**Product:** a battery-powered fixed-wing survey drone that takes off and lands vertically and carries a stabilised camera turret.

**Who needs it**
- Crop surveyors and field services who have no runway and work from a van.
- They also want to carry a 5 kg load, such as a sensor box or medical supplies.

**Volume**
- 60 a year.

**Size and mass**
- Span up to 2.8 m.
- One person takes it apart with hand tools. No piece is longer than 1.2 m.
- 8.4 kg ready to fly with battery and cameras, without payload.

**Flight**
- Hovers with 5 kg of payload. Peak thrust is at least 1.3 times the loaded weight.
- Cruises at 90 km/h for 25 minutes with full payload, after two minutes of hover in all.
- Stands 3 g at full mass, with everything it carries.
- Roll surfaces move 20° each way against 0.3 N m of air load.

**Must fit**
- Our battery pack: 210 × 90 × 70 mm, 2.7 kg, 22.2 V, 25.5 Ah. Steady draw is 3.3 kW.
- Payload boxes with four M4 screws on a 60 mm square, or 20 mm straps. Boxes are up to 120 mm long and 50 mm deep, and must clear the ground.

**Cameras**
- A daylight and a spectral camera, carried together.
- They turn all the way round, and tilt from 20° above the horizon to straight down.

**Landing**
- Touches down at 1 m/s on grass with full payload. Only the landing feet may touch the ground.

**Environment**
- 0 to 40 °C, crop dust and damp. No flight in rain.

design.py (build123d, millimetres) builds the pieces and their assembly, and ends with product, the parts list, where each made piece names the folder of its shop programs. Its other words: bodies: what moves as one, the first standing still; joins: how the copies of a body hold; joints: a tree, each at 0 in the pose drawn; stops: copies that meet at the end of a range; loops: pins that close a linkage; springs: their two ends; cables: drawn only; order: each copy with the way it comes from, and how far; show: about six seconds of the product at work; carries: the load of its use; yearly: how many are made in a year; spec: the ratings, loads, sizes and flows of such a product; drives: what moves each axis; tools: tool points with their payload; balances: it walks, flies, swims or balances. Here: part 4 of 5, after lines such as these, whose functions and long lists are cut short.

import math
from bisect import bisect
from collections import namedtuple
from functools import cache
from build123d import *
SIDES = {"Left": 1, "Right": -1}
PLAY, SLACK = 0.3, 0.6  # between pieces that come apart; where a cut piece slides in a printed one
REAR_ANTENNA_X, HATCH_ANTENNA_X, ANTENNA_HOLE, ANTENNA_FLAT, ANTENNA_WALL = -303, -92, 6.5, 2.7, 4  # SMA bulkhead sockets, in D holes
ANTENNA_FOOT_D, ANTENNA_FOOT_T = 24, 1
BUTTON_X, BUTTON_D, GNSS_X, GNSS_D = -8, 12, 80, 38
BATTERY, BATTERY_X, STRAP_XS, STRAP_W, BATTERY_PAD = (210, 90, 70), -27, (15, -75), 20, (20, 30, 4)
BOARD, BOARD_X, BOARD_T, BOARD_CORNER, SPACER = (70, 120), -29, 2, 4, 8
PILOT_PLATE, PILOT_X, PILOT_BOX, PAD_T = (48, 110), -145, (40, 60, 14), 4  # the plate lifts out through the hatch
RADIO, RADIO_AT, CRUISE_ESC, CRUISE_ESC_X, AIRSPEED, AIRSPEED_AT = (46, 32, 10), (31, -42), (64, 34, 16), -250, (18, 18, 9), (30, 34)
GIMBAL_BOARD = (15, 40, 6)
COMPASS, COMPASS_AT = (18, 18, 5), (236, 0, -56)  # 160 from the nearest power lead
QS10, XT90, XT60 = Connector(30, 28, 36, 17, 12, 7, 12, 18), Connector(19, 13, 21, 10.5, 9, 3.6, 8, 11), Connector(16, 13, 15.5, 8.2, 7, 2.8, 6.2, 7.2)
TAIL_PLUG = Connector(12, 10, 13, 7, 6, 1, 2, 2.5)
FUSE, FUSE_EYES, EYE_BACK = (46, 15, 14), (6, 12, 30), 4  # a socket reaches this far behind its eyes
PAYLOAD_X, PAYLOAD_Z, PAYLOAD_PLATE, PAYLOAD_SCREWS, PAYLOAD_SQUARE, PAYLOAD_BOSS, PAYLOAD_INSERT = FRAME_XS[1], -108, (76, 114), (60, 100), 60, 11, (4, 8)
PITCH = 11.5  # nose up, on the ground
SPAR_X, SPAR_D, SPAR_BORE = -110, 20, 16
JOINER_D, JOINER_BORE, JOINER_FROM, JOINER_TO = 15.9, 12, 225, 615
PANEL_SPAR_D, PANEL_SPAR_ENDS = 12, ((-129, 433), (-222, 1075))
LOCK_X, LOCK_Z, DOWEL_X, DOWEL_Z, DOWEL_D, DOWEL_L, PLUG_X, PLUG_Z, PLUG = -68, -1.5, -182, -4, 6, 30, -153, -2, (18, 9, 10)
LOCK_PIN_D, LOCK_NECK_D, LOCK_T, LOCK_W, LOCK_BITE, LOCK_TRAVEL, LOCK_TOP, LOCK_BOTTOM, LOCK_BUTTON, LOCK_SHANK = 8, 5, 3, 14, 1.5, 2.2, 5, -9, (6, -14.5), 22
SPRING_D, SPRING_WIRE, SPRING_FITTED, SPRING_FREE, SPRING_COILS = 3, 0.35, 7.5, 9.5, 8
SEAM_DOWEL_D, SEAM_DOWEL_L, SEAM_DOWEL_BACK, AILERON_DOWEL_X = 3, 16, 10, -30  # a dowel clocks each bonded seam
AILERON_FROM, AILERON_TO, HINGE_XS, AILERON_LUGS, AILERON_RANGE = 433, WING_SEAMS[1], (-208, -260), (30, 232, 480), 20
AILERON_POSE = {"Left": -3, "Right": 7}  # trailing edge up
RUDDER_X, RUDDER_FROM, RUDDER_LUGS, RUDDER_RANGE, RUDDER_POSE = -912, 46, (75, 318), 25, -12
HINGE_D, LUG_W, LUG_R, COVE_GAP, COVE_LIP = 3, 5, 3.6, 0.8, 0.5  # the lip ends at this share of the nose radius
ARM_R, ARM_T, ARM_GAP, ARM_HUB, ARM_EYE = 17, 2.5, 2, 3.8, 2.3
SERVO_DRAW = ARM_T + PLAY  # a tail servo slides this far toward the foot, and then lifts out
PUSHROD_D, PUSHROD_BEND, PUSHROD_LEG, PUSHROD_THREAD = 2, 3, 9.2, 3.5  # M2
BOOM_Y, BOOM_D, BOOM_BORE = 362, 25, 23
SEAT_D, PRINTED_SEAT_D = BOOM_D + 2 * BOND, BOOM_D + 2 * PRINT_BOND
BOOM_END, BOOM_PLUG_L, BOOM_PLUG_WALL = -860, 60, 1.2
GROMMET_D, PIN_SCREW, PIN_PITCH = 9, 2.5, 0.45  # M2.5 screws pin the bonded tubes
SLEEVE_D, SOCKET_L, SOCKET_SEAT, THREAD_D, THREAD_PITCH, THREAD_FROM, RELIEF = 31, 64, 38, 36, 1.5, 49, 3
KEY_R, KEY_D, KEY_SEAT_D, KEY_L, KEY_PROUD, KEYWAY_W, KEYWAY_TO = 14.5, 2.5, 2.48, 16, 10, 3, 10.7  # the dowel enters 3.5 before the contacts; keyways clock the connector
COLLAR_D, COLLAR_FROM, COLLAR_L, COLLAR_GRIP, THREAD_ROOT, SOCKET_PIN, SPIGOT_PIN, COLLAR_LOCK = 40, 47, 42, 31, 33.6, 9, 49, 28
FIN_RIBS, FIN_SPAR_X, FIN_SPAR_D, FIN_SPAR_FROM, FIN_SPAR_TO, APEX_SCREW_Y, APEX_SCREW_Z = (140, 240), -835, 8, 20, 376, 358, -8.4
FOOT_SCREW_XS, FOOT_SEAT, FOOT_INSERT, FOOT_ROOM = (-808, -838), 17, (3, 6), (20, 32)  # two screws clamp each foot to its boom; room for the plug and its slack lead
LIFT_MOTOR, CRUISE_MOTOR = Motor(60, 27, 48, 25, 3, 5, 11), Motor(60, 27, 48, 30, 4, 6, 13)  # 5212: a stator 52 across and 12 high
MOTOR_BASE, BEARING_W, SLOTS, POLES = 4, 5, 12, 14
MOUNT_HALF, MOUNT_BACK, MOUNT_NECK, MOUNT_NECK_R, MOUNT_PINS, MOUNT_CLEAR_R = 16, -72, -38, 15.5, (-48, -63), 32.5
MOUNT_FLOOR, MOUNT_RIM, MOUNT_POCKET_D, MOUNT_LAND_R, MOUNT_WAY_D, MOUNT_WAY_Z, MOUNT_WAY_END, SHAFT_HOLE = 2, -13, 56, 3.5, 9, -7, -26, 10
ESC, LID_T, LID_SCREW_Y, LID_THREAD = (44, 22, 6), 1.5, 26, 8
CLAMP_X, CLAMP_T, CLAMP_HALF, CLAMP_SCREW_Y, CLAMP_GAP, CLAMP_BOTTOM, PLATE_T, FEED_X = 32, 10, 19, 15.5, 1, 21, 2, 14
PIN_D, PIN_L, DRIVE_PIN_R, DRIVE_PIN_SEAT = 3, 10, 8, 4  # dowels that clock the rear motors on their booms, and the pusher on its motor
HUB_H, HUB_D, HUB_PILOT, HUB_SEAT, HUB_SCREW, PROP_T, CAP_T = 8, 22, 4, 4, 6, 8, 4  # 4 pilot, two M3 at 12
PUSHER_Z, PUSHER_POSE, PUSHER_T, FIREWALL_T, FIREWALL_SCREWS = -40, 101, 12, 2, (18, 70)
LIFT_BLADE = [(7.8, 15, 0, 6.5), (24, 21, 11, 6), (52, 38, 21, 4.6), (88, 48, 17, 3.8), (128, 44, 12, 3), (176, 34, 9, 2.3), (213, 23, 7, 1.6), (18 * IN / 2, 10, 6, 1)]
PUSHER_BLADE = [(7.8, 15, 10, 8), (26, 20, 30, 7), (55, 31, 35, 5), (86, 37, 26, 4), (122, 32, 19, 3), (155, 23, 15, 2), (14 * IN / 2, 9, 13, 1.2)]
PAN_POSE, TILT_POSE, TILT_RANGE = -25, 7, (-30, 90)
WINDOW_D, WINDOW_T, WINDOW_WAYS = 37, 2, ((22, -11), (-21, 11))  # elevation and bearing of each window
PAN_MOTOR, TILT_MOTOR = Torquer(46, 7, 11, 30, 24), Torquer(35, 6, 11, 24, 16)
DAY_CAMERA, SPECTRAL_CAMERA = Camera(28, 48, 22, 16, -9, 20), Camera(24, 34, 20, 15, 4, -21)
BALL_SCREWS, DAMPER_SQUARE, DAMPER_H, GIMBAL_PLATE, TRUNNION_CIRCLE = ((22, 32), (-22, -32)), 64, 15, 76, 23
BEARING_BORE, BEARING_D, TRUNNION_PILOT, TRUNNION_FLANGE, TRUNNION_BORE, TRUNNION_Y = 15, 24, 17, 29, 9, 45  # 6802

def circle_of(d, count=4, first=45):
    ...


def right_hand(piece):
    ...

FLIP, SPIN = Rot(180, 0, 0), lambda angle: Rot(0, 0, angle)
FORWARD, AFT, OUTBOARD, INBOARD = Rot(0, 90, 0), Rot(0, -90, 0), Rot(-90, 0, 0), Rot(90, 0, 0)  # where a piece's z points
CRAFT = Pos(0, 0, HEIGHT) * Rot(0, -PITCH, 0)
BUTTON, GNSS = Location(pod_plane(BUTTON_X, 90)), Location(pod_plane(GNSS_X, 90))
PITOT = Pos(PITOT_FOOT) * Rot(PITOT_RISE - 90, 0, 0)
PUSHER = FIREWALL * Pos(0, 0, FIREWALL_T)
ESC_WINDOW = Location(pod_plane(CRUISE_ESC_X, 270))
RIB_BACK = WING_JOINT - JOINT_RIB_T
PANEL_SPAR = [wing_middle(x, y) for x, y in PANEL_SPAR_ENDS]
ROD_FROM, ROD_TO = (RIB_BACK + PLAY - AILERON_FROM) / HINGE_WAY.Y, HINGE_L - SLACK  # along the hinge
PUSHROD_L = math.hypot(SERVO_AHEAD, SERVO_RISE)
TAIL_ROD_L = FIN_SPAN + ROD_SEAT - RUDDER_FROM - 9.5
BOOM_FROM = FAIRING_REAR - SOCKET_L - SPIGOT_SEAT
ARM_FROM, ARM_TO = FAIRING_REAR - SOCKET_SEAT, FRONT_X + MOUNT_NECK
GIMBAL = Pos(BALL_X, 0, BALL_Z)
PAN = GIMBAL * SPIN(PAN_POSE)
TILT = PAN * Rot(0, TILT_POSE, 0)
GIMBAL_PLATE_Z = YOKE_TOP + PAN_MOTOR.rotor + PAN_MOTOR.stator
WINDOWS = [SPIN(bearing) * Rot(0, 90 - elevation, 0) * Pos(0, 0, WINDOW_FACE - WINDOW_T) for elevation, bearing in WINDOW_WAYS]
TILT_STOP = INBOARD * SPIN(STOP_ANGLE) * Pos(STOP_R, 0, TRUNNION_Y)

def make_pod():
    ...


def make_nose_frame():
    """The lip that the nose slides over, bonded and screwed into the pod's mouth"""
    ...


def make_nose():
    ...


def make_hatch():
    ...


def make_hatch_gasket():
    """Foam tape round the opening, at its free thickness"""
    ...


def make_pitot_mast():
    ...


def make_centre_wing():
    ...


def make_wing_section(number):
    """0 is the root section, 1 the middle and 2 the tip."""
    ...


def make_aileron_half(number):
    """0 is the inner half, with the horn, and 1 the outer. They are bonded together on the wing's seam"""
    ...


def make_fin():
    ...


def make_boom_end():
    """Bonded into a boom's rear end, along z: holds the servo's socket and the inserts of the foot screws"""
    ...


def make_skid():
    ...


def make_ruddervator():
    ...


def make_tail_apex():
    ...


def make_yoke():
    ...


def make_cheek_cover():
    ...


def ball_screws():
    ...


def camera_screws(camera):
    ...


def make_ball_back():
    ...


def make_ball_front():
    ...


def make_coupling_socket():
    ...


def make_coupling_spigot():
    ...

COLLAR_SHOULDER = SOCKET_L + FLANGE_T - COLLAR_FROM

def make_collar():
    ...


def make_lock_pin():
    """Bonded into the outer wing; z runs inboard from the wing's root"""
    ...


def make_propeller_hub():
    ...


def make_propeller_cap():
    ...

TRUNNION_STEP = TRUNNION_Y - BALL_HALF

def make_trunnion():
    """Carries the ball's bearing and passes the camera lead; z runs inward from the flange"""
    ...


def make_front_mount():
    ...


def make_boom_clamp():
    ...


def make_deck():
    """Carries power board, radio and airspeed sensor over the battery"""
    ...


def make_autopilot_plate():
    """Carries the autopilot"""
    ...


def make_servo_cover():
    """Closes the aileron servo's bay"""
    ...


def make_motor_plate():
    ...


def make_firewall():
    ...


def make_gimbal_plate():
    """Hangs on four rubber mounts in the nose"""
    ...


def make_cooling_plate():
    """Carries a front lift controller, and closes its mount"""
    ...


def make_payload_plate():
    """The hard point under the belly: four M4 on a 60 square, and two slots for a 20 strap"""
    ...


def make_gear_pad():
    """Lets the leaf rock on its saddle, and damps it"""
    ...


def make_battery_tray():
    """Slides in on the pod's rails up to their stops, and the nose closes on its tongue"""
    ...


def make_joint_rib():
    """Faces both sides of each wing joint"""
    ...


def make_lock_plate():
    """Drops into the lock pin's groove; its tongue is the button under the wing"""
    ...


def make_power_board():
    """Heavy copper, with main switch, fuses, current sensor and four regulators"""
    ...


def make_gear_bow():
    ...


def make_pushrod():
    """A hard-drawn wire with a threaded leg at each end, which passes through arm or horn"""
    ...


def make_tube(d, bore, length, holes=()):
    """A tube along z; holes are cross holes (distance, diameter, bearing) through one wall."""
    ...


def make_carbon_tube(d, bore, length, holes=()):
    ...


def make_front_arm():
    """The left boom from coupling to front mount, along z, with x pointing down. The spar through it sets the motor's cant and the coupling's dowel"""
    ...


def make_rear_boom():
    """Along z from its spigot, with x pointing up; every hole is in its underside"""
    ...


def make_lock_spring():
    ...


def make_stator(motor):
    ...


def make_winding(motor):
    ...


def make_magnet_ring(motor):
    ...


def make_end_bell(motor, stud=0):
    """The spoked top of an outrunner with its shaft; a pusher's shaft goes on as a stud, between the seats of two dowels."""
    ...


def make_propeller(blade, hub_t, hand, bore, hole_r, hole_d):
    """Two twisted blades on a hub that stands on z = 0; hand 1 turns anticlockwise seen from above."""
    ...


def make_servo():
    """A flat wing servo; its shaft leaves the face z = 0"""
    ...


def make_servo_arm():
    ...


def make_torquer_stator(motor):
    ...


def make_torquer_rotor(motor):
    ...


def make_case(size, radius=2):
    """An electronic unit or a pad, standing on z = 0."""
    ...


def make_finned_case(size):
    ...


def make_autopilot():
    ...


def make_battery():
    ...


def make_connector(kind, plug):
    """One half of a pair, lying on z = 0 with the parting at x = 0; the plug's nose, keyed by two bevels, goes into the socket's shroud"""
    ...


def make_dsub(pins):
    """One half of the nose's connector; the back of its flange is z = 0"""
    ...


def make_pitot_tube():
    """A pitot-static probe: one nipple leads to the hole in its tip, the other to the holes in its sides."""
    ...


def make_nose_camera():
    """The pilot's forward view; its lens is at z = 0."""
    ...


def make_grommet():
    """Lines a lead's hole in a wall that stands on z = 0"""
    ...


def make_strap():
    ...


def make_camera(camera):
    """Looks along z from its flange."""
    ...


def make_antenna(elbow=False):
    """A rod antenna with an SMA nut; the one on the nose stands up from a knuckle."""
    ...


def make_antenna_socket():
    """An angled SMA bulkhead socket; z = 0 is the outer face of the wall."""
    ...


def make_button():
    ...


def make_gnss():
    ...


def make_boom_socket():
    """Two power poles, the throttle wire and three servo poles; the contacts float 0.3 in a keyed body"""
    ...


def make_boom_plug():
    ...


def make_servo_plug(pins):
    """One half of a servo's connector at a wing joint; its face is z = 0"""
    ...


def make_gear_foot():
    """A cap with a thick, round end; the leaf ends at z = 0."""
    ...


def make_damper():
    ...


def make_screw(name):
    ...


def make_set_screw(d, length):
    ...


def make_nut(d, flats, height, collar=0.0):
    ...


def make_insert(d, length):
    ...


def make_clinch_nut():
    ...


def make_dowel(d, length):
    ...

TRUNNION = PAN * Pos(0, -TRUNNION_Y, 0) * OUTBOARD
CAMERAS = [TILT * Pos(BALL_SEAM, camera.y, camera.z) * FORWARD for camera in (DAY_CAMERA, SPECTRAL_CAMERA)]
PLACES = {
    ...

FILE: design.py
    "Stop screw": [PAN * TILT_STOP], "Trunnion": [TRUNNION], "Trunnion screw": [TRUNNION * Pos(x, y, -PLATE_T) * FLIP for x, y in circle_of(TRUNNION_CIRCLE)],
    "Tilt bearing inner ring": [TRUNNION * Pos(0, 0, TRUNNION_STEP)], "Tilt bearing outer ring": [TRUNNION * Pos(0, 0, TRUNNION_STEP)],
    "Ball back": [TILT], "Ball front": [TILT], "Ball screw": [TILT * at * Pos(0, 0, 4) for at in ball_screws()],
    "Day window": [TILT * WINDOWS[0]], "Spectral window": [TILT * WINDOWS[1]], "Day camera": CAMERAS[:1], "Spectral camera": CAMERAS[1:],
    "Camera screw": [TILT * at * Pos(0, 0, 2) for camera in (DAY_CAMERA, SPECTRAL_CAMERA) for at in camera_screws(camera)],
}

# Screws in metal threads are set with thread-locker unless they have a nylon-insert nut; those of nose, hatch, collars and tail have a nylon patch
SCREWS = {
    "Shell screw": "ISO7380 M3x6", "Gear screw": "ISO7380 M4x20", "Deck screw": "TAPPING 2.9x9.5", "Spacer screw": "ISO7380 M3x5", "Payload screw": "ISO7380 M4x10",
    "Lip screw": "TAPPING 2.2x6.5", "Blanking screw": "TAPPING 2.2x6.5", "Apex screw": "TAPPING 2.2x16",
    "Connector screw": "TAPPING 2.2x6.5", "Stop screw": "TAPPING 2.9x13", "Cooling plate screw": "ISO7380 M2.5x8", "Servo screw": "TAPPING 2.2x6.5", "Servo cover screw": "TAPPING 2.2x6.5",
    "Coupling screw": "ISO4762 M2.5x4", "Mount screw": "ISO7380 M2.5x4", "Clamp screw": "ISO4762 M3x45", "Lift motor screw": "ISO7380 M3x6",
    "Propeller screw": "ISO4762 M3x25", "Firewall screw": "ISO7380 M3x6", "Cruise motor screw": "ISO4762 M4x6", "Foot screw": "ISO7380 M3x12",
    "Gimbal plate screw": "ISO7380 M3x6", "Pan stator screw": "ISO4762 M2.5x6", "Pan rotor screw": "ISO4762 M2.5x8", "Tilt stator screw": "ISO4762 M2.5x6",
    "Tilt rotor screw": "ISO4762 M2.5x6", "Cheek screw": "TAPPING 2.2x6.5", "Trunnion screw": "TAPPING 2.2x6.5", "Ball screw": "TAPPING 2.2x9.5", "Camera screw": "TAPPING 2.2x6.5",
}


def fitted(name, piece=None):
    """Every copy of a piece, standing on the ground as the aircraft does."""
    piece = make_screw(SCREWS[name]) if piece is None else piece
    return [CRAFT * at * piece for at in PLACES[name]]


if __name__ == "__main__":
    insert_m3, window = make_insert(3, 4), make_tube(WINDOW_D, 0, WINDOW_T)
    assembly = Compound(children=[
        *fitted("Pod", make_pod()),  # Pod
        *fitted("Nose frame", make_nose_frame()),  # Nose frame
        *fitted("Nose", make_nose()),  # Nose
        *fitted("Hatch", make_hatch()),  # Hatch
        *fitted("Shell insert", insert_m3),  # Shell insert
        *fitted("Shell screw"),  # Shell screw
        *fitted("Lip screw"),  # Lip screw
        *fitted("Blanking screw"),  # Blanking screw
        *fitted("Hatch gasket", make_hatch_gasket()),  # Hatch gasket
        *fitted("Nose camera", make_nose_camera()),  # Nose camera
        *fitted("Antenna socket", make_antenna_socket()),  # Antenna socket
        *fitted("Antenna foot", make_tube(ANTENNA_FOOT_D, ANTENNA_HOLE, ANTENNA_FOOT_T)),  # Antenna foot
        *fitted("Antenna nut", make_nut(6.35, 8, 1.6)),  # Antenna nut
        *fitted("Antenna", make_antenna()),  # Antenna
        *fitted("Nose antenna", make_antenna(elbow=True)),  # Nose antenna
        *fitted("Arming button", make_button()),  # Arming button
        *fitted("Button nut", make_nut(BUTTON_D, 15, 2.5)),  # Button nut
        *fitted("Nose socket", make_dsub(pins=False)),  # Nose socket
        *fitted("Nose plug", make_dsub(pins=True)),  # Nose plug
        *fitted("Connector screw"),  # Connector screw
        *fitted("Satellite receiver", make_gnss()),  # Satellite receiver
        *fitted("Compass", make_case(COMPASS)),  # Compass
        *fitted("Pitot mast", make_pitot_mast()),  # Pitot mast
        *fitted("Pitot tube", make_pitot_tube()),  # Pitot tube
        *fitted("Gear bow", make_gear_bow()),  # Gear bow
        *fitted("Gear foot", make_gear_foot()),  # Gear foot
        *fitted("Gear pad", make_gear_pad()),  # Gear pad
        *fitted("Gear washer", make_tube(9, 4.3, 0.8)),  # Gear washer
        *fitted("Gear screw"),  # Gear screw
        *fitted("Gear nut", make_nut(4, 7, 3.2, 5)),  # Gear nut
        *fitted("Payload insert", make_insert(*PAYLOAD_INSERT)),  # Payload insert
        *fitted("Payload plate", make_payload_plate()),  # Payload plate
        *fitted("Payload nut", make_clinch_nut()),  # Payload nut
        *fitted("Payload screw"),  # Payload screw
        *fitted("Deck", make_deck()),  # Deck
        *fitted("Autopilot plate", make_autopilot_plate()),  # Autopilot plate
        *fitted("Deck screw"),  # Deck screw
        *fitted("Board spacer", make_nut(3, 5.5, SPACER)),  # Board spacer
        *fitted("Power board", make_power_board()),  # Power board
        *fitted("Spacer screw"),  # Spacer screw
        *fitted("Battery socket", make_connector(QS10, plug=False)),  # Battery socket
        *fitted("Battery plug", make_connector(QS10, plug=True)),  # Battery plug
        *fitted("Lift socket", make_connector(XT60, plug=False)),  # Lift socket
        *fitted("Lift plug", make_connector(XT60, plug=True)),  # Lift plug
        *fitted("Cruise socket", make_connector(XT90, plug=False)),  # Cruise socket
        *fitted("Cruise plug", make_connector(XT90, plug=True)),  # Cruise plug
        *fitted("Main fuse", make_case(FUSE)),  # Main fuse
        *fitted("Autopilot pad", make_case((PILOT_BOX[0] - 6, PILOT_BOX[1] - 6, PAD_T))),  # Autopilot pad
        *fitted("Autopilot", make_autopilot()),  # Autopilot
        *fitted("Radio", make_finned_case(RADIO)),  # Radio
        *fitted("Cruise controller", make_finned_case(CRUISE_ESC)),  # Cruise controller
        *fitted("Airspeed sensor", make_case(AIRSPEED)),  # Airspeed sensor
        *fitted("Battery tray", make_battery_tray()),  # Battery tray
        *fitted("Battery", make_battery()),  # Battery
        *fitted("Strap", make_strap()),  # Strap
        *fitted("Battery pad", make_case(BATTERY_PAD)),  # Battery pad
        *fitted("Main spar", make_carbon_tube(SPAR_D, SPAR_BORE, 2 * RIB_BACK)),  # Main spar
        *fitted("Left centre wing", make_centre_wing()),  # Left centre wing
        *fitted("Right centre wing", right_hand(make_centre_wing())),  # Right centre wing
        *fitted("Joint rib", make_joint_rib()),  # Joint rib
        *fitted("Lock plate", make_lock_plate()),  # Lock plate
        *fitted("Lock spring", make_lock_spring()),  # Lock spring
        *fitted("Wing socket", make_servo_plug(pins=False)),  # Wing socket
        *fitted("Left wing root", make_wing_section(0)),  # Left wing root
        *fitted("Right wing root", right_hand(make_wing_section(0))),  # Right wing root
        *fitted("Left wing middle", make_wing_section(1)),  # Left wing middle
        *fitted("Right wing middle", right_hand(make_wing_section(1))),  # Right wing middle
        *fitted("Left wing tip", make_wing_section(2)),  # Left wing tip
        *fitted("Right wing tip", right_hand(make_wing_section(2))),  # Right wing tip
        *fitted("Panel spar", make_carbon_tube(PANEL_SPAR_D, PANEL_SPAR_D - 3, (PANEL_SPAR[1] - PANEL_SPAR[0]).length)),  # Panel spar
        *fitted("Joiner", make_carbon_tube(JOINER_D, JOINER_BORE, JOINER_TO - JOINER_FROM)),  # Joiner
        *fitted("Lock pin", make_lock_pin()),  # Lock pin
        *fitted("Wing dowel", make_dowel(DOWEL_D, DOWEL_L)),  # Wing dowel
        *fitted("Wing plug", make_servo_plug(pins=True)),  # Wing plug
        *fitted("Aileron hinge rod", make_carbon_tube(HINGE_D, 0, ROD_TO - ROD_FROM)),  # Aileron hinge rod
        *fitted("Seam dowel", make_carbon_tube(SEAM_DOWEL_D, 0, SEAM_DOWEL_L)),  # Seam dowel
        *fitted("Left inner aileron", make_aileron_half(0)),  # Left inner aileron
        *fitted("Right inner aileron", right_hand(make_aileron_half(0))),  # Right inner aileron
        *fitted("Left outer aileron", make_aileron_half(1)),  # Left outer aileron
        *fitted("Right outer aileron", right_hand(make_aileron_half(1))),  # Right outer aileron

        *fitted("Servo", make_servo()),  # Servo
        *fitted("Servo arm", make_servo_arm()),  # Servo arm
        *fitted("Servo screw"),  # Servo screw
        *fitted("Servo cover", make_servo_cover()),  # Servo cover
        *fitted("Servo cover screw"),  # Servo cover screw
        *fitted("Pushrod", make_pushrod()),  # Pushrod
        *fitted("Pushrod nut", make_nut(2, 4, 1.6, 2.2)),  # Pushrod nut
        *fitted("Left front arm", make_front_arm()),  # Left front arm
        *fitted("Right front arm", right_hand(make_front_arm())),  # Right front arm
        *fitted("Front mount", make_front_mount()),  # Front mount
        *fitted("Mount screw"),  # Mount screw
        *fitted("Cooling plate", make_cooling_plate()),  # Cooling plate
        *fitted("Lift controller", make_case(ESC)),  # Lift controller
        *fitted("Cooling plate screw"),  # Cooling plate screw
        *fitted("Coupling socket", make_coupling_socket()),  # Coupling socket
        *fitted("Coupling dowel", make_dowel(KEY_D, KEY_L)),  # Coupling dowel
        *fitted("Boom socket", make_boom_socket()),  # Boom socket
        *fitted("Boom plug", make_boom_plug()),  # Boom plug
        *fitted("Coupling spigot", make_coupling_spigot()),  # Coupling spigot
        *fitted("Collar", make_collar()),  # Collar
        *fitted("Collar screw", make_set_screw(3, 4)),  # Collar screw
        *fitted("Coupling screw"),  # Coupling screw
        *fitted("Rear boom", make_rear_boom()),  # Rear boom
        *fitted("Boom end", make_boom_end()),  # Boom end
        *fitted("Tail socket", make_connector(TAIL_PLUG, plug=False)),  # Tail socket
        *fitted("Tail plug", make_connector(TAIL_PLUG, plug=True)),  # Tail plug
        *fitted("Grommet", make_grommet()),  # Grommet
        *fitted("Boom clamp", make_boom_clamp()),  # Boom clamp
        *fitted("Clamp pin", make_dowel(PIN_D, PIN_L)),  # Clamp pin
        *fitted("Motor plate", make_motor_plate()),  # Motor plate
        *fitted("Clamp screw"),  # Clamp screw
        *fitted("Clamp nut", make_nut(3, 5.5, 2.4, 4)),  # Clamp nut
        *fitted("Lift stator", make_stator(LIFT_MOTOR)),  # Lift stator
        *fitted("Lift winding", make_winding(LIFT_MOTOR)),  # Lift winding
        *fitted("Lift bearing", make_tube(LIFT_MOTOR.bearing_d, LIFT_MOTOR.shaft, BEARING_W)),  # Lift bearing
        *fitted("Lift magnet ring", make_magnet_ring(LIFT_MOTOR)),  # Lift magnet ring
        *fitted("Lift end bell", make_end_bell(LIFT_MOTOR)),  # Lift end bell
        *fitted("Lift motor screw"),  # Lift motor screw
        *fitted("Black hub", make_propeller_hub()),  # Black hub
        *fitted("Red hub", make_propeller_hub()),  # Red hub
        *fitted("Black hub cap", make_propeller_cap()),  # Black hub cap
        *fitted("Red hub cap", make_propeller_cap()),  # Red hub cap
        *fitted("Clockwise propeller", make_propeller(LIFT_BLADE, PROP_T, -1, HUB_PILOT, HUB_SCREW, 3.2)),  # Clockwise propeller
        *fitted("Anticlockwise propeller", make_propeller(LIFT_BLADE, PROP_T, 1, HUB_PILOT, HUB_SCREW, 3.2)),  # Anticlockwise propeller
        *fitted("Propeller screw"),  # Propeller screw
        *fitted("Firewall", make_firewall()),  # Firewall
        *fitted("Firewall insert", insert_m3),  # Firewall insert
        *fitted("Firewall screw"),  # Firewall screw
        *fitted("Cruise stator", make_stator(CRUISE_MOTOR)),  # Cruise stator
        *fitted("Cruise winding", make_winding(CRUISE_MOTOR)),  # Cruise winding
        *fitted("Cruise bearing", make_tube(CRUISE_MOTOR.bearing_d, CRUISE_MOTOR.shaft, BEARING_W)),  # Cruise bearing
        *fitted("Cruise magnet ring", make_magnet_ring(CRUISE_MOTOR)),  # Cruise magnet ring
        *fitted("Cruise end bell", make_end_bell(CRUISE_MOTOR, stud=PUSHER_T + 10)),  # Cruise end bell
        *fitted("Cruise motor screw"),  # Cruise motor screw
        *fitted("Drive pin", make_dowel(PIN_D, PIN_L)),  # Drive pin
        *fitted("Pusher propeller", make_propeller(PUSHER_BLADE, PUSHER_T, -1, CRUISE_MOTOR.shaft + 0.05, DRIVE_PIN_R, PIN_D + 0.1)),  # Pusher propeller
        *fitted("Pusher washer", make_tube(12, 6.4, 1.6)),  # Pusher washer
        *fitted("Pusher nut", make_nut(6, 10, 5.2, 7)),  # Pusher nut
        *fitted("Tail apex", make_tail_apex()),  # Tail apex
        *fitted("Left fin", make_fin()),  # Left fin
        *fitted("Right fin", right_hand(make_fin())),  # Right fin
        *fitted("Left ruddervator", make_ruddervator()),  # Left ruddervator
        *fitted("Right ruddervator", right_hand(make_ruddervator())),  # Right ruddervator
        *fitted("Skid", make_skid()),  # Skid
        *fitted("Fin spar", make_carbon_tube(FIN_SPAR_D, FIN_SPAR_D - 2, FIN_SPAR_TO - FIN_SPAR_FROM, [(APEX_SCREW_Y - FIN_SPAR_FROM, 2.4, side * 90) for side in (1, -1)])),  # Fin spar
        *fitted("Apex screw"),  # Apex screw
        *fitted("Tail hinge rod", make_carbon_tube(HINGE_D, 0, TAIL_ROD_L)),  # Tail hinge rod
        *fitted("Foot insert", make_insert(*FOOT_INSERT)),  # Foot insert
        *fitted("Foot screw"),  # Foot screw
        *fitted("Damper insert", insert_m3),  # Damper insert
        *fitted("Damper", make_damper()),  # Damper
        *fitted("Gimbal plate", make_gimbal_plate()),  # Gimbal plate
        *fitted("Gimbal plate screw"),  # Gimbal plate screw
        *fitted("Gimbal controller", make_case(GIMBAL_BOARD)),  # Gimbal controller
        *fitted("Pan stator", make_torquer_stator(PAN_MOTOR)),  # Pan stator
        *fitted("Pan rotor", make_torquer_rotor(PAN_MOTOR)),  # Pan rotor
        *fitted("Pan stator screw"),  # Pan stator screw
        *fitted("Pan rotor screw"),  # Pan rotor screw
        *fitted("Yoke", make_yoke()),  # Yoke
        *fitted("Cheek cover", make_cheek_cover()),  # Cheek cover
        *fitted("Cheek screw"),  # Cheek screw
        *fitted("Tilt stator", make_torquer_stator(TILT_MOTOR)),  # Tilt stator
        *fitted("Tilt rotor", make_torquer_rotor(TILT_MOTOR)),  # Tilt rotor
        *fitted("Tilt stator screw"),  # Tilt stator screw
        *fitted("Tilt rotor screw"),  # Tilt rotor screw
        *fitted("Stop screw"),  # Stop screw
        *fitted("Trunnion", make_trunnion()),  # Trunnion
        *fitted("Trunnion screw"),  # Trunnion screw
        *fitted("Tilt bearing inner ring", make_tube(17.9, BEARING_BORE, BEARING_W)),  # Tilt bearing inner ring
        *fitted("Tilt bearing outer ring", make_tube(BEARING_D, 18.1, BEARING_W)),  # Tilt bearing outer ring
        *fitted("Ball back", make_ball_back()),  # Ball back
        *fitted("Ball front", make_ball_front()),  # Ball front
        *fitted("Ball screw"),  # Ball screw
        *fitted("Day window", window),  # Day window
        *fitted("Spectral window", window),  # Spectral window
        *fitted("Day camera", make_camera(DAY_CAMERA)),  # Day camera
        *fitted("Spectral camera", make_camera(SPECTRAL_CAMERA)),  # Spectral camera
        *fitted("Camera screw"),  # Camera screw
    ])


# ---------------------------------------------------------------- product

def copies(name, share=0, of=1):
    """The names of a piece's copies, or of one of several equal shares of them."""
    count = len(PLACES[name]) // of
    return [f"{name}-{share * count + k + 1}" for k in range(count)]


def place_of(copy):
    name, _, number = copy.rpartition("-")
    return PLACES[name][int(number) - 1]


def spot(at):
    return [round(v, 3) for v in (CRAFT * (at if isinstance(at, Location) else Pos(at))).position]


def heading(way):
    """A direction of the aircraft, or the z axis of a place."""
    way = Plane(way).z_dir if isinstance(way, Location) else Vector(way).normalized()
    return [round(v, 6) for v in way.rotate(Axis.Y, -PITCH)]


def made(folder, material, finish, **more):
    return {"folder": folder, "material": material, "finish": finish, **more}


def bought(name, finish, material, grams, **more):
    return {"bought": name, "finish": finish, "material": material, "grams": grams, **more}


def thread(d, pitch, start, end, male=False):
    return {"male": male, "d": d, "pitch": pitch, "from": list(start), "to": list(end)}


def tapped(d, pitch, spots, z0, z1):
    return [thread(d, pitch, (x, y, z0), (x, y, z1)) for x, y in spots]


def carbon(d, bore, length, drilled=False):
    kind = f"tube {d:g} x {bore:g}, roll-wrapped on an H9 mandrel and ground to h9" if bore else f"rod {d:g}, ground to h9"
    return bought(f"carbon fibre {kind}, cut to {length:.0f}{' and drilled' * drilled} by its supplier", "#1b1b1d plastic", "carbon fibre", round(math.pi / 4 * (d * d - bore * bore) * length * 0.00155, 1))


WHITE, BLACK, RED, DARK = "white paint", "black anodised", "red anodised", "black plastic"
AL_6061, AL_7075 = "aluminium 6061-T6", "aluminium 7075-T6"
LIFT_UNIT, CRUISE_UNIT = "brushless outrunner motor 5212 420 rpm/V, 22 V 800 W, 1100 W peak", "brushless outrunner motor 5212 420 rpm/V with parking sensor, 22 V 1000 W"
SERVO_UNIT = "wing servo, metal gears 300:1, ball-raced, with potentiometer, 6 V 0.7 Nm"
PAN_UNIT, TILT_UNIT = "gimbal motor 4108 with bearings, encoder and slip ring, 12 V 6 W", "gimbal motor 2804 with bearings and encoder, 12 V 4 W"
M3_INSERTS = ("Shell insert", "Firewall insert", "Damper insert")
PAIRS = ("centre wing", "wing root", "wing middle", "wing tip", "inner aileron", "outer aileron", "fin", "ruddervator")
WHITE_SHELLS = ["Pod", "Nose", "Hatch", "Tail apex", "Yoke", "Cheek cover", "Ball back", "Ball front", *(f"{side} {name}" for name in PAIRS for side in SIDES)]
folder = lambda name: name.lower().replace(" ", "_")

PIECES = {
    **{name: made(folder(name), "PA12", WHITE) for name in WHITE_SHELLS},
    **{name: made(folder(name), "PA12", "black paint") for name in ("Pitot mast", "Skid")},
    **{name: made(folder(name), "PA12", "white plastic") for name in ("Nose frame", "Boom end")},
    **{name: made(folder(name), AL_6061, BLACK) for name in ("Boom clamp", "Motor plate", "Firewall", "Gimbal plate", "Payload plate")},
    "Gear bow": made("gear_bow", AL_7075, BLACK), "Gear pad": made("gear_pad", "rubber EPDM", "black rubber"),
    "Front mount": made("front_mount", AL_6061, BLACK, threads=[*(thread(PIN_SCREW, PIN_PITCH, (x, side * MOUNT_NECK_R, 0), (x, side * SEAT_D / 2, 0)) for x in MOUNT_PINS for side in (1, -1)),
                                                                *tapped(PIN_SCREW, PIN_PITCH, ((0, LID_SCREW_Y), (0, -LID_SCREW_Y)), MOUNT_RIM, MOUNT_RIM + LID_THREAD)]),
    "Coupling socket": made("coupling_socket", AL_7075, BLACK, threads=[thread(THREAD_D, THREAD_PITCH, (0, 0, SOCKET_L), (0, 0, THREAD_FROM), True),
                                                                      thread(PIN_SCREW, PIN_PITCH, (-SLEEVE_D / 2, 0, SOCKET_PIN), (-SEAT_D / 2, 0, SOCKET_PIN))]),
    "Coupling spigot": made("coupling_spigot", AL_7075, BLACK, threads=[thread(PIN_SCREW, PIN_PITCH, (-SLEEVE_D / 2, 0, SPIGOT_PIN), (-SEAT_D / 2, 0, SPIGOT_PIN))]),
    "Collar": made("collar", AL_7075, BLACK, threads=[thread(THREAD_D, THREAD_PITCH, (0, 0, 0), (0, 0, COLLAR_SHOULDER - RELIEF)),
                                                    thread(3, 0.5, (-COLLAR_D / 2, 0, COLLAR_LOCK), (-(SLEEVE_D + PLAY) / 2, 0, COLLAR_LOCK))]),
    "Black hub": made("propeller_hub", AL_6061, BLACK), "Red hub": made("propeller_hub", AL_6061, RED),
    "Black hub cap": made("propeller_cap", AL_6061, BLACK), "Red hub cap": made("propeller_cap", AL_6061, RED),
    "Trunnion": made("trunnion", AL_6061, "aluminium"), "Cooling plate": made("cooling_plate", "aluminium 5052-H32", BLACK),
    "Battery tray": made("battery_tray", "aluminium 5052-H32", "aluminium"),
    **{name: made(folder(name), "phenolic laminate", "#2c2c2c plastic") for name in ("Deck", "Autopilot plate")}, "Servo cover": made("servo_cover", "ASA", "white plastic"),
    "Joint rib": made("joint_rib", "plywood", "plywood"), "Power board": made("power_board", "FR4", "green"),
    **{name: made(folder(name), "stainless steel 304", "stainless steel") for name in ("Lock pin", "Lock plate", "Lock spring")},
    "Pushrod": made("pushrod", "stainless steel 304", "stainless steel",
                    threads=[thread(PUSHROD_D, 0.4, (x, 0, PUSHROD_LEG), (x, 0, PUSHROD_LEG - PUSHROD_THREAD), True) for x in (0, PUSHROD_L)]),
    # Carbon stock
    "Main spar": carbon(SPAR_D, SPAR_BORE, 2 * RIB_BACK), "Joiner": carbon(JOINER_D, JOINER_BORE, JOINER_TO - JOINER_FROM),
    "Panel spar": carbon(PANEL_SPAR_D, PANEL_SPAR_D - 3, (PANEL_SPAR[1] - PANEL_SPAR[0]).length), "Fin spar": carbon(FIN_SPAR_D, FIN_SPAR_D - 2, FIN_SPAR_TO - FIN_SPAR_FROM, drilled=True),
    **{f"{side} front arm": carbon(BOOM_D, BOOM_BORE, ARM_TO - ARM_FROM, drilled=True) for side in SIDES}, "Rear boom": carbon(BOOM_D, BOOM_BORE, BOOM_FROM - BOOM_END, drilled=True),
    "Aileron hinge rod": carbon(HINGE_D, 0, ROD_TO - ROD_FROM), "Tail hinge rod": carbon(HINGE_D, 0, TAIL_ROD_L), "Seam dowel": carbon(SEAM_DOWEL_D, 0, SEAM_DOWEL_L),
    # Drives
    "Lift stator": bought(LIFT_UNIT, BLACK, "aluminium", 76, threads=tapped(3, 0.5, circle_of(LIFT_MOTOR.bolt_circle), 0, MOTOR_BASE)),
    "Lift winding": bought(LIFT_UNIT, "copper", "copper", 48), "Lift bearing": bought(LIFT_UNIT, "steel", "steel", 2),
    "Lift magnet ring": bought(LIFT_UNIT, "blackened steel", "steel", 58),
    "Lift end bell": bought(LIFT_UNIT, "aluminium", "aluminium", 20, threads=tapped(3, 0.5, ((HUB_SCREW, 0), (-HUB_SCREW, 0)), LIFT_MOTOR.height, LIFT_MOTOR.height - 5.6)),
    "Cruise stator": bought(CRUISE_UNIT, BLACK, "aluminium", 90, threads=tapped(4, 0.7, circle_of(CRUISE_MOTOR.bolt_circle), 0, MOTOR_BASE)),
    "Cruise winding": bought(CRUISE_UNIT, "copper", "copper", 52), "Cruise bearing": bought(CRUISE_UNIT, "steel", "steel", 3),
    "Cruise magnet ring": bought(CRUISE_UNIT, "blackened steel", "steel", 62),
    "Cruise end bell": bought(CRUISE_UNIT, BLACK, "aluminium", 26, threads=[thread(6, 1, (0, 0, CRUISE_MOTOR.height + PUSHER_T + 10), (0, 0, CRUISE_MOTOR.height + PUSHER_T - 2), True)]),
    "Clockwise propeller": bought("carbon propeller 18 x 6.1 CW", "#2b2c30 plastic", "carbon fibre", 32),
    "Anticlockwise propeller": bought("carbon propeller 18 x 6.1 CCW", "#2b2c30 plastic", "carbon fibre", 32),
    "Pusher propeller": bought("carbon pusher propeller 14 x 10, 6 bore and two 3 holes at 16", "#2b2c30 plastic", "carbon fibre", 32),
    "Servo": bought(SERVO_UNIT, "#5a1a20 paint", "aluminium", 22), "Servo arm": bought(SERVO_UNIT, RED, "aluminium", 2),
    "Pan stator": bought(PAN_UNIT, BLACK, "aluminium", 45, threads=tapped(2.5, 0.45, circle_of(PAN_MOTOR.stator_circle), 0, 5)),
    "Tilt stator": bought(TILT_UNIT, BLACK, "aluminium", 22, threads=tapped(2.5, 0.45, circle_of(TILT_MOTOR.stator_circle), 0, 5)),
    **{name: bought(unit, BLACK, "steel", grams, threads=tapped(2.5, 0.45, circle_of(motor.rotor_circle), motor.stator + motor.rotor, motor.stator + motor.rotor - 5))
       for name, unit, motor, grams in (("Pan rotor", PAN_UNIT, PAN_MOTOR, 50), ("Tilt rotor", TILT_UNIT, TILT_MOTOR, 24))},
    # Electrics
    "Battery": bought("lithium-ion battery 6S 22.2 V 25.5 Ah 10C with protection and thermistor", "#23407a plastic", "lithium cells", 2700),
    "Battery socket": bought("QS10 board socket, 180 A, 400 A peak", DARK, "PA6", 32), "Battery plug": bought("QS10-S anti-spark plug, 180 A, 400 A peak", DARK, "PA6", 32),
    "Main fuse": bought("MIDI fuse 175 A 32 V in its board holder", DARK, "PA6", 24),
    "Lift socket": bought("XT60I board socket with signal pin, 30 A, 60 A peak", "yellow plastic", "PA6", 4), "Lift plug": bought("XT60I plug with signal pin, 30 A, 60 A peak", "yellow plastic", "PA6", 4),
    "Cruise socket": bought("XT90I board socket with signal pins, 45 A, 90 A peak", "yellow plastic", "PA6", 8), "Cruise plug": bought("XT90I plug with signal pins, 45 A, 90 A peak", "yellow plastic", "PA6", 8),
    "Lift controller": bought("speed controller 6S 60 A, potted, on a metal base", DARK, "FR4", 26), "Cruise controller": bought("speed controller 6S 80 A, potted, with brake and propeller parking", RED, "aluminium", 60),
    "Autopilot": bought("VTOL autopilot with gyros, accelerometers and barometer, 5 V 2 W", "orange plastic", "ABS", 42),
    "Radio": bought("data and video radio 1 W, three antenna ports, 12 V 5 W", "aluminium", "aluminium", 35),
    "Airspeed sensor": bought("air data sensor for differential and static pressure, 5 V", "green plastic", "FR4", 4),
    "Satellite receiver": bought("satellite receiver with antenna, 5 V", DARK, "ABS", 20), "Compass": bought("compass sensor module, 5 V", "green plastic", "FR4", 3),
    "Nose camera": bought("pilot's camera 11 mm, 5 V 0.5 W", DARK, "aluminium", 4),
    "Gimbal controller": bought("two-axis gimbal controller, 12 V", "green plastic", "FR4", 9),
    "Day camera": bought("zoom camera module with inertial sensor, 12 V 3 W", DARK, "aluminium", 85),
    "Spectral camera": bought("multispectral camera core, 12 V 2 W", DARK, "aluminium", 45),
    "Day window": bought("coated glass window 37 x 2", "#0b0e18 plastic", "glass", 5), "Spectral window": bought("filter glass window 37 x 2", "#1f6b45 plastic", "glass", 5),
    "Arming button": bought("latching push button switch 12 mm, normally closed, with ring lamp, 36 V", "#3a3c42 paint", "aluminium", 7, threads=[thread(BUTTON_D, 0.75, (0, 0, -16), (0, 0, 0), True)]),
    "Button nut": bought("panel nut M12x0.75", "nickel", "brass", 2, threads=[thread(BUTTON_D, 0.75, (0, 0, 0), (0, 0, 2.5))]),
    "Antenna socket": bought("SMA bulkhead socket, angled", "brass", "brass", 4, threads=[thread(6.35, 0.706, (0, 0, 7), (0, 0, -ANTENNA_WALL), True)]),
    "Antenna nut": bought("SMA nut 1/4-36", "blackened steel", "brass", 0.4, threads=[thread(6.35, 0.706, (0, 0, 0), (0, 0, 1.6))]),
    "Antenna foot": bought("washer 6.5 x 24 x 1", BLACK, "aluminium", 1),
    "Antenna": bought("rod antenna 7 dBi, SMA", DARK, "TPU", 16, threads=[thread(6.35, 0.706, (0, 0, 0), (0, 0, 6))]),
    "Nose antenna": bought("rod antenna 7 dBi with knuckle, SMA", DARK, "TPU", 18, threads=[thread(6.35, 0.706, (0, 0, 0), (0, 0, 6))]),
    "Pitot tube": bought("pitot-static probe 4 x 40 with two hose nipples", BLACK, "aluminium", 3),
    "Boom socket": bought("keyed round socket with floating contacts, 2 x 60 A + 4 signal", "yellow plastic", "PA6", 7), "Boom plug": bought("keyed round plug, 2 x 60 A + 4 signal", "yellow plastic", "PA6", 8),
    "Wing socket": bought("servo socket, 3 poles, keyed", "green plastic", "PA6", 3), "Wing plug": bought("servo plug, 3 poles, keyed", "green plastic", "PA6", 3),
    "Tail socket": bought("servo socket with shroud, 3 poles, keyed", "green plastic", "PA6", 1.5), "Tail plug": bought("servo plug with latch, 3 poles, keyed", "green plastic", "PA6", 1.5),
    "Nose socket": bought("D-sub socket 17W2, 15 poles and coax, floating mount", "nickel", "PBT", 12), "Nose plug": bought("D-sub plug 17W2, 15 poles and coax", "nickel", "PBT", 12),
    # Fittings
    "Autopilot pad": bought("damping foam tape 4 mm", "dark grey foam", "foam", 2), "Strap": bought("rubber-faced hook-and-loop strap 20 x 400", "black fabric", "fabric", 6, flexible=True),
    "Hatch gasket": bought("closed-cell EPDM foam tape 3 x 2, self-adhesive", "dark grey foam", "foam", 0.5), "Battery pad": bought("foam pad 20 x 30 x 4, self-adhesive", "dark grey foam", "foam", 0.5),
    "Gear foot": bought("polyurethane end cap for 15 x 5 flat bar", "black rubber", "rubber", 3), "Grommet": bought("rubber sleeve grommet for a 9 hole", "black rubber", "rubber", 0.3),
    "Damper": bought("rubber mount 10 x 15, M3 male and female", "black rubber", "rubber", 3,
                     threads=[thread(3, 0.5, (0, 0, 0), (0, 0, 5)), thread(3, 0.5, (0, 0, DAMPER_H + 4), (0, 0, DAMPER_H), True)]),
    "Board spacer": bought("hexagon spacer M3 x 8", "aluminium", "aluminium", 0.4, threads=[thread(3, 0.5, (0, 0, 0), (0, 0, SPACER))]),
    **{name: {"bought": "INSERT M3x4"} for name in M3_INSERTS}, "Foot insert": {"bought": "INSERT M3x6"}, "Payload insert": {"bought": "INSERT M4x8"},
    "Payload nut": {"bought": "CLINCH M4"}, "Collar screw": {"bought": "ISO4026 M3x4"},
    "Gear washer": {"bought": "ISO7089 M4"}, "Gear nut": {"bought": "ISO10511 M4"}, "Pushrod nut": {"bought": "ISO10511 M2"},
    "Clamp nut": {"bought": "ISO10511 M3"}, "Pusher nut": {"bought": "ISO7040 M6"}, "Pusher washer": {"bought": "ISO7089 M6"},
    "Wing dowel": {"bought": "ISO2338 6x30"}, "Coupling dowel": {"bought": "ISO2338 2.5x16"}, "Clamp pin": {"bought": "ISO2338 3x10"}, "Drive pin": {"bought": "ISO2338 3x10"},
    "Tilt bearing inner ring": {"bought": "BEARING 6802"}, "Tilt bearing outer ring": {"bought": "BEARING 6802"},
    **{name: {"bought": size, "finish": "stainless steel"} for name, size in SCREWS.items()},
}

ROTORS = ("front left rotor", "front right rotor", "rear left rotor", "rear right rotor")
ROTOR_KIT = [("Black", "Clockwise", 1), ("Red", "Anticlockwise", 1), ("Red", "Anticlockwise", 2), ("Black", "Clockwise", 2)]
X, Y, Z = Vector(1, 0, 0), Vector(0, 1, 0), Vector(0, 0, 1)
bodies, joins, joints, drives, loops, springs, stops, cables, order = {"frame": []}, [], [], [], [], [], [], [], []


def join(how, base, *others):
    joins.extend([other, base, how] for other in others)


def hinge(name, on, members, at, span=None, **more):
    bodies[name] = members
    joints.append({"name": name, "type": "hinge", "on": on, "moves": name, "at": spot(at), "axis": heading(at), **({"range": list(span)} if span else {}), **more})


def drive(joint, fixed, moving, rated, peak, speed):
    drives.append({"joint": joint, "by": [fixed, moving], "rated": rated, "peak": peak, "speed": speed, "brake": False})


def put(what, way=None, travel=40):
    return {"put": [what] if isinstance(what, str) else what, **({"from": heading(way), "travel": travel} if way is not None else {})}


def put_along(what, *moves):
    """A way in of several straight moves, given from the piece's place outward."""
    return {**put(what), "path": [[round(v * Vector(move).length, 3) for v in heading(move)] for move in moves]}


def axial(names, travel=25, sense=1):
    """Each copy goes in along its own axis."""
    return [put(name, Plane(place_of(name)).z_dir * sense, travel) for name in names]


def group(name, *steps):
    return {"group": name, "steps": list(steps)}


def lift_motor(k):
    return [f"Lift {name}-{k + 1}" for name in ("stator", "winding", "magnet ring", "end bell")] + copies("Lift bearing", k, 4)



# ---- pod and avionics
join("press", "Nose frame-1", *copies("Shell insert", 0, 2))
join("press", "Pod-1", *copies("Shell insert", 1, 2), *copies("Firewall insert"), *copies("Payload insert"))
join("glue", "Pod-1", "Nose frame-1", "Pitot mast-1", "Main spar-1", "Hatch gasket-1")
join("glue", "Pitot mast-1", "Pitot tube-1")
join("glue", "Deck-1", "Radio-1", "Airspeed sensor-1")  # double-sided tape, which peels off
join("glue", "Pod-1", "Cruise controller-1")  # it lies on two ledges, and silicone seals it in its well
join("glue", "Autopilot plate-1", "Autopilot pad-1")
join("glue", "Autopilot pad-1", "Autopilot-1")
BOARD_SOCKETS = ["Battery socket-1", "Cruise socket-1", *copies("Lift socket")]
join("solder", "Power board-1", "Main fuse-1", *BOARD_SOCKETS)
for socket in BOARD_SOCKETS + copies("Tail socket"):
    join("press", socket, socket.replace("socket", "plug"))  # its contacts grip, and it pulls out by hand
join("press", "Payload plate-1", *copies("Payload nut"))
join("tie", "Battery-1", *copies("Strap"))  # the straps close with hook and loop
join("tie", "Battery tray-1", *copies("Strap"))
join("press", "Gear bow-1", *copies("Gear foot"))
order += [
    put("Pod-1"), *axial(copies("Shell insert", 1, 2) + copies("Firewall insert") + copies("Payload insert")), *[put_along(nut, (0, 0, 12), (90, 0, 0)) for nut in copies("Gear nut")],
    put_along("Antenna socket-1", (0, 0, -25), (400, 0, 0)), *axial(["Antenna foot-1", "Antenna nut-1", "Arming button-1"]), put_along("Button nut-1", Plane(BUTTON).z_dir * -20, (80, 0, 0)),
    group("pitot", put("Pitot mast-1"), *axial(["Pitot tube-1"])), put("@pitot", PITOT, 40),
    group("nose frame", put("Nose frame-1"), *axial(copies("Shell insert", 0, 2) + ["Nose socket-1"] + copies("Connector screw", 0, 2))), put("@nose frame", X),
    *axial(copies("Lip screw")), put("Main spar-1", Y, 540),
]

# ---- centre wing, booms and lift motors
for k, (side, sign) in enumerate(SIDES.items()):
    n, own, wing, low = k + 1, lambda name, k=k: copies(name, k, 2), f"{side} centre wing-1", side.lower()
    inner_rib = own("Joint rib")[0]
    arm, lid, (upper_plate, lower_plate) = f"{side} front arm-1", f"Cooling plate-{n}", own("Motor plate")
    join("glue", wing, "Pod-1", "Main spar-1", inner_rib, f"Wing socket-{n}", arm)
    join("glue", arm, "Main spar-1", f"Front mount-{n}", f"Coupling socket-{n}")
    join("glue", lid, f"Lift controller-{n}")  # with heat-conducting adhesive
    join("glue", lower_plate, f"Lift controller-{n + 2}")
    join("glue", f"Coupling socket-{n}", f"Boom socket-{n}")
    join("press", f"Coupling spigot-{n}", f"Coupling dowel-{n}")
    join("glue", f"Coupling spigot-{n}", f"Rear boom-{n}", f"Boom plug-{n}")
    join("glue", f"Boom end-{n}", f"Rear boom-{n}", f"Tail socket-{n}")
    join("press", f"Boom end-{n}", *own("Foot insert"))
    join("clamp", f"Rear boom-{n}", *own("Boom clamp"))
    join("press", own("Boom clamp")[0], f"Clamp pin-{n}")
    for number, holder in enumerate((f"Front mount-{n}", upper_plate, f"Rear boom-{n}")):
        join("press", holder, f"Grommet-{n + 2 * number}")

    lock = place_of(f"Lock plate-{n}")
    bodies[f"{low} wing lock"] = [f"Lock plate-{n}"]
    joints.append({"name": f"{low} wing lock", "type": "slide", "on": "frame", "moves": f"{low} wing lock", "at": spot(lock), "axis": heading(Z), "range": [0, LOCK_TRAVEL]})
    stops += [{"joint": f"{low} wing lock", "at": at, "between": [f"Lock plate-{n}", wing]} for at in (0, LOCK_TRAVEL)]
    springs.append({"copy": f"Lock spring-{n}", "from": [f"{low} wing lock", spot(lock * Pos(0, 0, LOCK_TOP))], "to": ["frame", spot(lock * Pos(0, 0, LOCK_TOP + SPRING_FITTED))]})

    front, rear = place_of(f"Lift stator-{n}"), place_of(f"Lift stator-{n + 2}")
    order += [
        group(f"{low} centre wing", put(wing), put(arm, X, 340), put(f"Lock plate-{n}", Y * sign), put(f"Lock spring-{n}", Y * sign), put(f"Wing socket-{n}", Y * sign), put(inner_rib, Y * sign)),
        put(f"@{low} centre wing", Y * sign, 380),
        group(f"{low} front motor", put(f"Front mount-{n}"), *axial([f"Grommet-{n}"], sense=-1), put(lift_motor(k), front), *axial(copies("Lift motor screw", k, 4)),
              group(f"{low} front controller", put(lid), *axial([f"Lift controller-{n}"])), put(f"@{low} front controller", front * FLIP), *axial(own("Cooling plate screw"))),
        put(f"@{low} front motor", X, 50), *axial(own("Mount screw")),
        group(f"{low} coupling socket", put(f"Coupling socket-{n}"), *axial([f"Boom socket-{n}"], 40)), put(f"@{low} coupling socket", -X, 50), *axial(own("Coupling screw")[:1]),
        group(f"{low} rear boom", put(f"Coupling spigot-{n}"), put(f"Coupling dowel-{n}", X), put(f"Boom plug-{n}", X), put(f"Rear boom-{n}", -X, 60),
              group(f"{low} boom end", put(f"Boom end-{n}"), *axial(own("Foot insert")), put(f"Tail socket-{n}", -X)), put(f"@{low} boom end", -X, 70)),
        put(f"@{low} rear boom", -X), put(f"Collar-{n}", -X, 540), *axial([f"Collar screw-{n}", own("Coupling screw")[1]]), *[put(clamp, -X, 420) for clamp in own("Boom clamp")],
        *axial([f"Clamp pin-{n}"]), put(f"Grommet-{n + 4}", -Z),
        group(f"{low} rear motor", put(upper_plate), *axial([f"Grommet-{n + 2}"], sense=-1), put(lift_motor(k + 2), rear), *axial(copies("Lift motor screw", k + 2, 4))),
        group(f"{low} rear controller", put(lower_plate), *axial([f"Lift controller-{n + 2}"])),
        put(f"@{low} rear motor", rear), put(f"@{low} rear controller", rear * FLIP), *axial(own("Clamp screw"), 55), *axial(own("Clamp nut")), put(f"Tail plug-{n}", -X),
    ]

# ---- avionics, which go in and come out with the airframe complete
order += [
    put_along("Cruise controller-1", Plane(ESC_WINDOW).z_dir * -25, (400, 0, 0)),
    group("deck", put("Deck-1"), put(copies("Board spacer"), Z), *axial(copies("Spacer screw", 0, 2)),
          group("power board", put("Power board-1"), *axial(["Main fuse-1", *BOARD_SOCKETS])), put("@power board", Z), *axial(copies("Spacer screw", 1, 2) + ["Radio-1", "Airspeed sensor-1"])),
    put("@deck", X, 160),
    group("autopilot", put("Autopilot plate-1"), *axial(["Autopilot pad-1", "Autopilot-1"])), put("@autopilot", Z, 80), *axial(copies("Deck screw"), 70),
    *[put_along(plug, (-10, 0, 0), (0, 0, 50)) for plug in ("Cruise plug-1", *copies("Lift plug"))],
]

# ---- tail
tail_steps = [put("Tail apex-1")]
for k, (side, sign) in enumerate(SIDES.items()):
    n, low, fin, servo, arm = k + 1, side.lower(), f"{side} fin-1", f"Servo-{k + 3}", f"Servo arm-{k + 3}"
    down_the_fin = Plane(place_of(f"Tail hinge rod-{n}")).z_dir
    join("glue", fin, f"Fin spar-{n}", f"Skid-{n}")
    join("glue", "Tail apex-1", f"Tail hinge rod-{n}")
    join("glue", arm, f"{side} ruddervator-1")  # the pocket carries the torque; silicone takes up its play and lets the arm be drawn out
    surface = place_of(f"{side} ruddervator-1")
    hinge(f"{low} ruddervator", "frame", [f"{side} ruddervator-1", arm], surface * Pos(0, -sign * RUDDER_LUGS[0], 0) * OUTBOARD,
          (-RUDDER_RANGE - RUDDER_POSE, RUDDER_RANGE - RUDDER_POSE))
    drive(f"{low} ruddervator", servo, arm, 0.35, 0.7, 400)
    tail_steps += [
        group(f"{low} fin", put(fin), put(f"Skid-{n}", -Z),
              put(f"{side} ruddervator-1", -Plane(surface).x_dir), put(f"Fin spar-{n}", -down_the_fin, 340),
              put_along([servo, arm], down_the_fin * SERVO_DRAW, Plane(place_of(fin)).z_dir * 30), *axial(copies("Servo screw", k + 2, 4))),
        put(f"Tail hinge rod-{n}", down_the_fin), put(f"@{low} fin", down_the_fin, 310), *axial([f"Apex screw-{n}"]),
    ]
order += [group("tail", *tail_steps), put("@tail", -X, 90), *axial(copies("Foot screw"))]

# ---- cruise drive, landing gear and battery
cruise_motor = ["Cruise stator-1", "Cruise winding-1", "Cruise magnet ring-1", "Cruise end bell-1", *copies("Cruise bearing")]
join("press", "Firewall-1", *copies("Grommet", 3, 4))
join("press", "Cruise end bell-1", *copies("Drive pin"))
# The pusher's disc reaches below the feet: it runs only in the air, and its controller parks the blades level before each landing;
# two dowels tie the blades to the bell that the parking sensor reads
hinge("pusher", "frame", [*cruise_motor[2:4], *copies("Drive pin"), "Pusher propeller-1", "Pusher washer-1", "Pusher nut-1"], PUSHER)
drive("pusher", "Cruise stator-1", "Cruise magnet ring-1", 1.05, 1.4, 46800)
order += [
    group("cruise drive", put("Firewall-1"), put(copies("Grommet", 3, 4), X), put(cruise_motor, -X), *axial(copies("Cruise motor screw") + copies("Drive pin"))), put("@cruise drive", -X), *axial(copies("Firewall screw")),
    group("gear", put("Gear bow-1"), *axial(copies("Gear foot") + copies("Gear pad"))), put("@gear", -Z), *axial(copies("Gear washer") + copies("Gear screw"), 35),
    group("hard point", put("Payload plate-1"), *axial(copies("Payload nut"))), put("@hard point", -Z), *axial(copies("Payload screw")),
    group("battery", put("Battery tray-1"), *axial(["Battery-1"]), {"put": copies("Strap"), "in_place": "tied"}),
    put("@battery", X, 300), put("Battery plug-1", X, 70),
]

# ---- nose and gimbal
join("press", "Nose-1", *copies("Damper insert"))
join("glue", "Nose-1", "Satellite receiver-1", "Compass-1", "Nose camera-1", "Battery pad-1")
join("glue", "Gimbal plate-1", "Gimbal controller-1")
join("glue", "Ball front-1", "Day window-1", "Spectral window-1")
join("glue", "Ball back-1", "Tilt bearing outer ring-1")
join("press", "Trunnion-1", "Tilt bearing inner ring-1")
hinge("pan", "frame", ["Pan rotor-1", "Yoke-1", "Tilt stator-1", "Stop screw-1", "Trunnion-1", "Tilt bearing inner ring-1",
                       *(c for name in ("Pan rotor screw", "Tilt stator screw", "Trunnion screw", "Cheek cover", "Cheek screw") for c in copies(name))], GIMBAL * Pos(0, 0, GIMBAL_PLATE_Z - PAN_MOTOR.stator))
hinge("tilt", "pan", [c for name in ("Tilt rotor", "Tilt rotor screw", "Tilt bearing outer ring", "Ball back", "Ball front", "Ball screw", "Day window",
                                     "Spectral window", "Day camera", "Spectral camera", "Camera screw") for c in copies(name)], PAN * OUTBOARD, [end - TILT_POSE for end in TILT_RANGE])
drive("pan", "Pan stator-1", "Pan rotor-1", 0.1, 0.15, 90)
drive("tilt", "Tilt stator-1", "Tilt rotor-1", 0.05, 0.08, 90)
order += [
    group("nose", put("Nose-1"), *axial(copies("Damper insert"), 90), *axial(copies("Damper"), 90, -1), *axial(["Satellite receiver-1", "Nose camera-1", *copies("Blanking screw")]), put("Battery pad-1", -X, 60),
          put("Antenna socket-3", -X, 260), *axial(["Antenna nut-3"]), put("Compass-1", -X, 220), *axial(["Nose plug-1", *copies("Connector screw", 1, 2)], 40),
          group("pan drive", put("Gimbal plate-1"), put(["Pan stator-1", "Pan rotor-1"], -Z), *axial(copies("Pan stator screw")), *axial(["Gimbal controller-1"])),
          put("@pan drive", -Z, 90), *axial(copies("Gimbal plate screw"), 70), put("Yoke-1", -Z, 60), *axial(copies("Pan rotor screw"), 130),
          group("ball", put("Ball back-1"), put(["Tilt stator-1", "Tilt rotor-1"], TILT * OUTBOARD), *[put_along(screw, Plane(place_of(screw)).z_dir * 10, Plane(TILT).x_dir * 50) for screw in copies("Tilt rotor screw")],
                put(["Tilt bearing inner ring-1", "Tilt bearing outer ring-1"], TILT * INBOARD),
                group("cameras", put("Ball front-1"), *axial(["Day window-1", "Spectral window-1"]), *axial(["Day camera-1", "Spectral camera-1"], sense=-1), *axial(copies("Camera screw"), 60)),
                put("@cameras", TILT * FORWARD, 70), *axial(copies("Ball screw"), 80)),
          put("@ball", -Z, 130), *axial(copies("Tilt stator screw")), *axial(["Trunnion-1"], 35, -1), *axial([*copies("Trunnion screw"), "Stop screw-1"]),
          put("Cheek cover-1", PAN * OUTBOARD), put("Cheek cover-2", PAN * INBOARD), *axial(copies("Cheek screw"))),
    put("@nose", X), *axial(copies("Shell screw", 0, 2)),
    put("Hatch gasket-1", Z), group("hatch", put("Hatch-1"), *axial(["Antenna socket-2"], sense=-1), *axial(["Antenna nut-2"])), put("@hatch", Z), *axial(copies("Shell screw", 1, 2)),
    *axial([*copies("Antenna"), "Nose antenna-1"]),
]

# ---- outer wings
for k, (side, sign) in enumerate(SIDES.items()):
    n, low, own = k + 1, side.lower(), lambda name, k=k: copies(name, k, 2)
    root, middle, tip, inner, outer = (f"{side} {name}-1" for name in PAIRS[1:6])
    servo, arm, pose, outer_rib = f"Servo-{n}", f"Servo arm-{n}", AILERON_POSE[side], own("Joint rib")[1]
    # Joiner, lock pin, dowel and plug are bonded with the panel locked to its centre wing, which takes up the scatter of the printed holes
    join("glue", root, middle, outer_rib, *(f"{name}-{n}" for name in ("Joiner", "Lock pin", "Wing dowel", "Wing plug")))
    join("glue", f"Panel spar-{n}", root, middle, tip)
    join("glue", root, f"Aileron hinge rod-{n}")  # silicone in the root rib keeps the rod in while the panel is off
    (inner_dowel, outer_dowel), flap_dowel = copies("Seam dowel", k, 3), f"Seam dowel-{n + 4}"
    join("glue", middle, tip, inner_dowel, outer_dowel)
    join("glue", inner, outer, flap_dowel)
    span, surface, link = (-AILERON_RANGE - pose, AILERON_RANGE - pose), place_of(inner), place_of(f"Pushrod-{n}")
    hinge(f"{low} aileron servo", "frame", [arm], place_of(arm) * (Location() if sign > 0 else FLIP), span)
    hinge(f"{low} aileron", "frame", [inner, outer, flap_dowel], surface * Pos(0, sign * AILERON_LUGS[1], 0) * OUTBOARD, span)
    hinge(f"{low} pushrod", f"{low} aileron servo", [f"Pushrod-{n}", *own("Pushrod nut")], link * Pos(0, 0, PUSHROD_BEND + ARM_T / 2))
    loops.append({"between": [f"{low} pushrod", f"{low} aileron"], "at": spot(link * Pos(PUSHROD_L, 0, PUSHROD_BEND + ARM_T / 2)), "axis": heading(link)})
    drive(f"{low} aileron servo", servo, arm, 0.35, 0.7, 400)
    along_spar, cover = place_of(f"Panel spar-{n}"), place_of(f"Servo cover-{n}") * FLIP
    order += [
        group(f"{low} outer wing", put(root), put(f"Panel spar-{n}", along_spar, 280), *axial([inner_dowel]), put(middle, along_spar, 420), *axial([outer_dowel]), put(tip, along_spar, 160),
              group(f"{low} aileron", put(inner), *axial([flap_dowel]), put(outer, place_of(flap_dowel))), put_along(f"@{low} aileron", Plane(surface).x_dir * -7, Plane(surface).z_dir * -30),
              *[put(f"{name}-{n}", -Y * sign, 210) for name in ("Joiner", "Lock pin", "Wing dowel", "Wing plug")], put(outer_rib, -Y * sign, 220), *axial([f"Aileron hinge rod-{n}"], 530, -1),
              put([servo, arm], cover), *axial(copies("Servo screw", k, 4)), put(f"Servo cover-{n}", cover), *axial(own("Servo cover screw")),
              put(f"Pushrod-{n}", link * FLIP, 12), *axial(own("Pushrod nut"), 8)),
        {**put(f"@{low} outer wing", Y * sign, 220), "aside": {f"Lock plate-{n}": [round(v * LOCK_TRAVEL, 3) for v in heading(Z)]}},
    ]
